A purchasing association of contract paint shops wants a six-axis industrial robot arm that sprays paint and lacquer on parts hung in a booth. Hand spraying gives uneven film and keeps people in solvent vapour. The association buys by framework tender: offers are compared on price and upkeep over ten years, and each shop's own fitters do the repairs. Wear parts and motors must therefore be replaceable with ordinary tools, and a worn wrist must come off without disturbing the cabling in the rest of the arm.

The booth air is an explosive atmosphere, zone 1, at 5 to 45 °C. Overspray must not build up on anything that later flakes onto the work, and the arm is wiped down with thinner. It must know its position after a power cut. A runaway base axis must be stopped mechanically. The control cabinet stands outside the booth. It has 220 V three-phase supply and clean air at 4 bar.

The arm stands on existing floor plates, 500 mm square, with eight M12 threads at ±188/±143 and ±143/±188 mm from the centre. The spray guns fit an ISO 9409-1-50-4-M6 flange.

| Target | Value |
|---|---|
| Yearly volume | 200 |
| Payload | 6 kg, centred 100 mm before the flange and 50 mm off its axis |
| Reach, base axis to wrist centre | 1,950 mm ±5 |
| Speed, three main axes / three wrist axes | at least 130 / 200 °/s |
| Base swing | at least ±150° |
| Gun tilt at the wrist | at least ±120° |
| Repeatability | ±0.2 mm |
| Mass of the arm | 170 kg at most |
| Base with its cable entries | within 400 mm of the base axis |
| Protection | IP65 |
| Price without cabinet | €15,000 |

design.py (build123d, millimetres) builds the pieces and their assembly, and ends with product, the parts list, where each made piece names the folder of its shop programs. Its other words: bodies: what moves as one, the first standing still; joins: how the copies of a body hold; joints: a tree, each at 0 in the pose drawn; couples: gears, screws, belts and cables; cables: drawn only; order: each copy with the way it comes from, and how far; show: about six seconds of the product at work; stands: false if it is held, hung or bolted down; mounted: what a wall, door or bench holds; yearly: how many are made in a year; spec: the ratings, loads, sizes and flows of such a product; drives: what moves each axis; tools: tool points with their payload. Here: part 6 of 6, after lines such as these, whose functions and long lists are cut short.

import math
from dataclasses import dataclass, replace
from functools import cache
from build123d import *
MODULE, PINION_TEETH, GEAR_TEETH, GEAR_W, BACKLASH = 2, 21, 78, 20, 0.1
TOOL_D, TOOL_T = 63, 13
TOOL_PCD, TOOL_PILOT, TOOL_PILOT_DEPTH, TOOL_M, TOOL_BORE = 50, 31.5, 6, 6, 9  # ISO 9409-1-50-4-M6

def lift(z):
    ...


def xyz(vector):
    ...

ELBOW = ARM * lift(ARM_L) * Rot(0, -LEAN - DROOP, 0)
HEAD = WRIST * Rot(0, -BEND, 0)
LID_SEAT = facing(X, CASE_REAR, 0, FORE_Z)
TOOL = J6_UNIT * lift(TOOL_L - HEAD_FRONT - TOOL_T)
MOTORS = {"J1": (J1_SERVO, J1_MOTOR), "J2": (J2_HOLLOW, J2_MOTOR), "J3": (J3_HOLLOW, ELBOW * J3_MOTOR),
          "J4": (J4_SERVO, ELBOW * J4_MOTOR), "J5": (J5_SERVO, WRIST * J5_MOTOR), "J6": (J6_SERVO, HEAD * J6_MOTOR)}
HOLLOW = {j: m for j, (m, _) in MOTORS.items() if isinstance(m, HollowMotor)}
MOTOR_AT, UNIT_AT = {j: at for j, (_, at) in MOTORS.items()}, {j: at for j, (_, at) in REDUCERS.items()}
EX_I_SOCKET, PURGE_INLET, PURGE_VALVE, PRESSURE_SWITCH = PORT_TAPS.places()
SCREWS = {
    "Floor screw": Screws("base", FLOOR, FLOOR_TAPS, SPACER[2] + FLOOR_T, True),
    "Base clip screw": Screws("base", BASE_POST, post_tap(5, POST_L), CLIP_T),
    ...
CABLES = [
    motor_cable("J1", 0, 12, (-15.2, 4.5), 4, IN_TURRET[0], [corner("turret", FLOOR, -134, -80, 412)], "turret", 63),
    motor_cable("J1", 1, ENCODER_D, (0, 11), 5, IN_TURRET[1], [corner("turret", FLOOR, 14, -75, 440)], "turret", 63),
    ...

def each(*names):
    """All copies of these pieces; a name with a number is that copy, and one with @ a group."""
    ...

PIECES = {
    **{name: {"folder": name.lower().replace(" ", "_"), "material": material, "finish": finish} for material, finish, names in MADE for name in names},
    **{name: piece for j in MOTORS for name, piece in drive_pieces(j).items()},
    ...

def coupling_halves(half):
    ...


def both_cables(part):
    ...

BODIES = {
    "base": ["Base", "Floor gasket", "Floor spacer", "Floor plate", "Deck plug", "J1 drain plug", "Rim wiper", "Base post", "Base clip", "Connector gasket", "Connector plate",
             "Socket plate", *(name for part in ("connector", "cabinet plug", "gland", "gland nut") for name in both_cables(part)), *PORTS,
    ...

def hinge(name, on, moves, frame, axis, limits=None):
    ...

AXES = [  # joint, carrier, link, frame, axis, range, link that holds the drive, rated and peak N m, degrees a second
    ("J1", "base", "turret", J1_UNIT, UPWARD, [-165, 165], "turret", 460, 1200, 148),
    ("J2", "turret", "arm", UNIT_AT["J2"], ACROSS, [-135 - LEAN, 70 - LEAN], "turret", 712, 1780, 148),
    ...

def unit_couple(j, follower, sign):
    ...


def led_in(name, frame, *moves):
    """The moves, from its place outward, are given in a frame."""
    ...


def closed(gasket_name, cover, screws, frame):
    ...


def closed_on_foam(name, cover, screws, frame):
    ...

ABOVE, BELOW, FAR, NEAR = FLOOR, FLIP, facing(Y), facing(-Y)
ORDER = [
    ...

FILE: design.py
    *closed_on_foam("Arm", "Arm cover", "Arm cover screw", FAR), *closed_on_foam("Belt", "Belt cover", "Belt cover screw", FAR), *closed("Elbow gasket", "Elbow cap", "Elbow cap screw", NEAR),
    *closed("Lid gasket", "Elbow lid", "Lid screw", ELBOW * LID_SEAT), *closed("Wrist gasket-1", "Wrist cover-1", "Near cover screw", NEAR),
    *closed("Wrist gasket-2", "Wrist cover-2", "Far cover screw", FAR),
    *(led_in(name, HEAD, (14, 0, 0), (0, 0, 160)) for name in ("Head gasket", "Head cover", "Head cover screw")),
]

product = {
    "name": "Six-axis paint-spraying robot, 6 kg, 1950 mm",
    "yearly": 200,
    "pieces": PIECES,
    "bodies": {body: each(*names, *(name for name, screws in SCREWS.items() if screws.body == body)) for body, names in BODIES.items()},
    "joins": [[*each(a, b), how] for a, b, how in [
        ("Root flange", "Forearm tube", "weld"), ("Wrist flange", "Forearm tube", "weld"),
        ("J2 liner", "Lower arm", "glue"), ("J3 liner", "Lower arm", "glue"), ("J4 liner", "Roll shaft", "glue"),  # retaining compound
        *[(copy, "Lower arm", "glue") for copy in each("J3 stop dowel")],  # likewise
        *[(f"{j} {part}", f"{j} motor {holder}", "glue") for j in HOLLOW for part, holder in (("stator", "housing"), ("rotor", "shaft"), ("encoder ring", "shaft"))],  # epoxy
        *[(f"{j} bearing inner ring", f"{j} motor shaft", "press") for j in HOLLOW],
        *[(cap, cup, "press") for cap, cup in zip(each("Cup cap", "J2 cup cap"), each("Crush cup", "J2 crush cup"))], ("Stop plug", "Stop pin", "press"),
        ("Coupling holder", "Elbow clip", "clamp"), *[(copy, "Coupling holder", "press") for copy in (*coupling_halves("plug"), "Hose union")],
        # The J1 seal's rubber rim and the seals' lips are drawn as they sit
        ("J1 seal", "Turret", "press"), ("Rim wiper", "Base", "press"), ("J4 seal", "Nose", "press"), ("J5 seal", "Wrist fork", "press"),
        # The m6 dowels are tapped into H7 holes: a transition fit, and the mating piece keeps them in
        *[(copy, holder, "press") for name, holder in (*((j, f"{j} reducer output") for j in ("J1", "J2", "J3", "J6")), ("Stop", "Base"), ("Root", "Roll shaft"), ("Wrist", "Wrist fork"))
          for copy in each(f"{name} dowel")],
        # The reducer fixes the head along its axis, so the bearing's outer ring is free to slide in the fork
        ("J5 bearing inner ring", "Trunnion", "press"), ("Cable bush", "Trunnion", "snap"),
        *[(copy, "Battery hatch", "press") for copy in each("Board stud")],  # self-clinching
        # The plugs are pushed on by hand and locked by latches of their own, which aren't drawn
        *[(f"{j} power plug", f"{j} {'power socket' if j in HOLLOW else 'stator'}", "press") for j in MOTORS], *[(f"{j} encoder plug", f"{j} encoder", "press") for j in MOTORS],
        *[(plug, socket, "press") for plug, socket in zip(coupling_halves("plug") + both_cables("cabinet plug"), coupling_halves("socket") + both_cables("connector"))]]],
    "joints": [*[hinge(*axis[:6]) for axis in AXES],
               *[hinge(f"{j} rotor", holder, f"{j} rotor", MOTOR_AT[j], axis) for j, _, _, _, axis, _, holder, *_ in AXES],
               *[hinge(f"{j} input", holder, f"{j} input", UNIT_AT[j], axis) for j, _, _, _, axis, _, holder, *_ in AXES if f"{j} input" in BODIES]],
    "couples": [unit_couple("J1", "J1 input", -1),
                {"follows": "J1 rotor", "drive": "J1 input", "ratio": -GEAR_TEETH / PINION_TEETH, "between": each("Pinion", "Centre gear")},
                unit_couple("J2", "J2 rotor", 1), unit_couple("J3", "J3 rotor", -1), unit_couple("J4", "J4 input", -1), unit_couple("J5", "J5 input", -1),
                unit_couple("J6", "J6 rotor", -1),
                *[{"follows": f"{j} rotor", "drive": f"{j} input", "between": each(f"{j} motor pulley", f"{j} pulley"), "belt": f"{j} belt-1"} for j in ("J4", "J5")]],
    "drives": [{"joint": j, "by": each(f"{j} stator", f"{j} rotor"), "rated": rated, "peak": peak, "speed": speed, "brake": True} for j, *_, rated, peak, speed in AXES],
    "tools": [{"on": "Tool flange-1", "at": xyz((HEAD * TOOL * lift(TOOL_T)).position), "payload_kg": 6}],
    # Supply rails, all from the control cabinet, which is left out:
    # - motors: six servo drives on 220 V three-phase, 5 kVA, behind a 20 A breaker, through the power connector, where J1 and J2 take two poles a phase.
    #   Rated / peak current and screened cable, each with its brake pair:
    #   J1 7.5 / 22 A and J2 10 / 30 A, 4 x 1.5 + 2 x 0.5 mm2 (d 12); J3 5 / 15 A, 4 x 0.75 + 2 x 0.34 (d 9); J4 2.6 / 8 A, 4 x 0.5 + 2 x 0.25 (d 7.5);
    #   J5 1.6 / 5 A and J6 0.9 / 2.7 A, 6 x 0.25 with thin ETFE insulation (d 6). From the elbow on, J6's two cables are screened flat ones, 1.5 x 10, made for flexing
    # - brakes: 24 V DC, fused at 4 A; each drive's brake output feeds the pair in that motor's power cable (J1 and J2 0.9 A, J3 0.5 A, J4 to J6 0.3 A)
    # - encoders: 5 V DC, 0.15 A each, from each drive's encoder input, through the signal connector and one screened cable an axis, 3 x 2 x 0.14 mm2 (d 5.5)
    # - overload: each winding's thermal protector reports through its encoder's data line, and the drive trips
    # - turn counters: two 3.6 V lithium cells on the battery board, 0.1 mA, by the black lead to splices behind the signal connector and on in the encoder cables, to the
    #   encoders' Ex i inputs. Each cell has a 100 ohm, 1 W limiter and three diodes in series, each output 1 kilohm, and nothing stores charge: Ex ia, 3.9 V, 4 mA an output.
    #   The cells are changed one at a time, with the booth aired, and the other keeps the counts
    # - earth: from the power connector's PE to each motor in its cable, and so to the link that carries it; base and lower arm have a yellow wire and a screw of their own
    # - purge: pressure switch and the outlet's flow contact, each by a blue two-core lead (d 3) to the Ex i socket, and by a cable of their own to a barrier in the cabinet
    # The links are one pressurised room of some 50 litres (Ex pxb, IEC 60079-2), and both heavy connectors mate inside it. The cabinet's purge unit sends clean air at 4 bar
    # through a PTFE hose in the harness into the head; it flows back through every link and leaves by the valve on the base: 60 l/min for 5 minutes by the flow contact
    # before any rail is switched on, then enough to keep 2 mbar. Under 0.8 mbar it cuts every rail; only the cells' Ex ia circuit stays live.
    # The two-channel stop buttons on cabinet and pendant open the drives' contactors and drop the 24 V, which closes all brakes.
    # The arm has no fan: the motors' heat leaves through the castings. Wrist, forearm and J4 belt come off once the couplings in the elbow are parted;
    # the J2 or J3 drive comes out once the harness is drawn back from there.
    "cables": CABLES,
    "order": ORDER,
    "show": [
        {"move": {"J1": -35, "J2": -28, "J3": 38, "J4": 0, "J5": 46, "J6": 0}, "seconds": 1},
        {"move": {"J1": 35, "J4": 90, "J5": 71, "J6": -90}, "seconds": 1.3},
        {"move": {"J2": -33, "J3": 27, "J4": 65, "J5": 76, "J6": -60}, "seconds": 0.4},
        {"move": {"J1": -35, "J4": -65, "J6": 60}, "seconds": 1.3},
        {"move": {"J2": -42, "J3": 20, "J4": -50, "J5": 88, "J6": 40}, "seconds": 0.4},
        {"move": {"J1": 35, "J4": 95, "J6": -200}, "seconds": 1.4},
        {"move": {"J1": 0, "J2": 0, "J3": 0, "J4": 0, "J5": 0, "J6": 0}, "seconds": 1.2},
    ],
    "stands": False,
    "mounted": ["Base-1"],
    "spec": {"grams": 170000, "volts": 220, "ip": 65, "mates": [["Tool flange-1", f"PCD {TOOL_PCD}"]],
             "flows": [{"of": "air", "bar": 0.01, "in": xyz((PURGE_INLET * lift(15)).position), "out": xyz((PURGE_VALVE * lift(15)).position)}]},
}
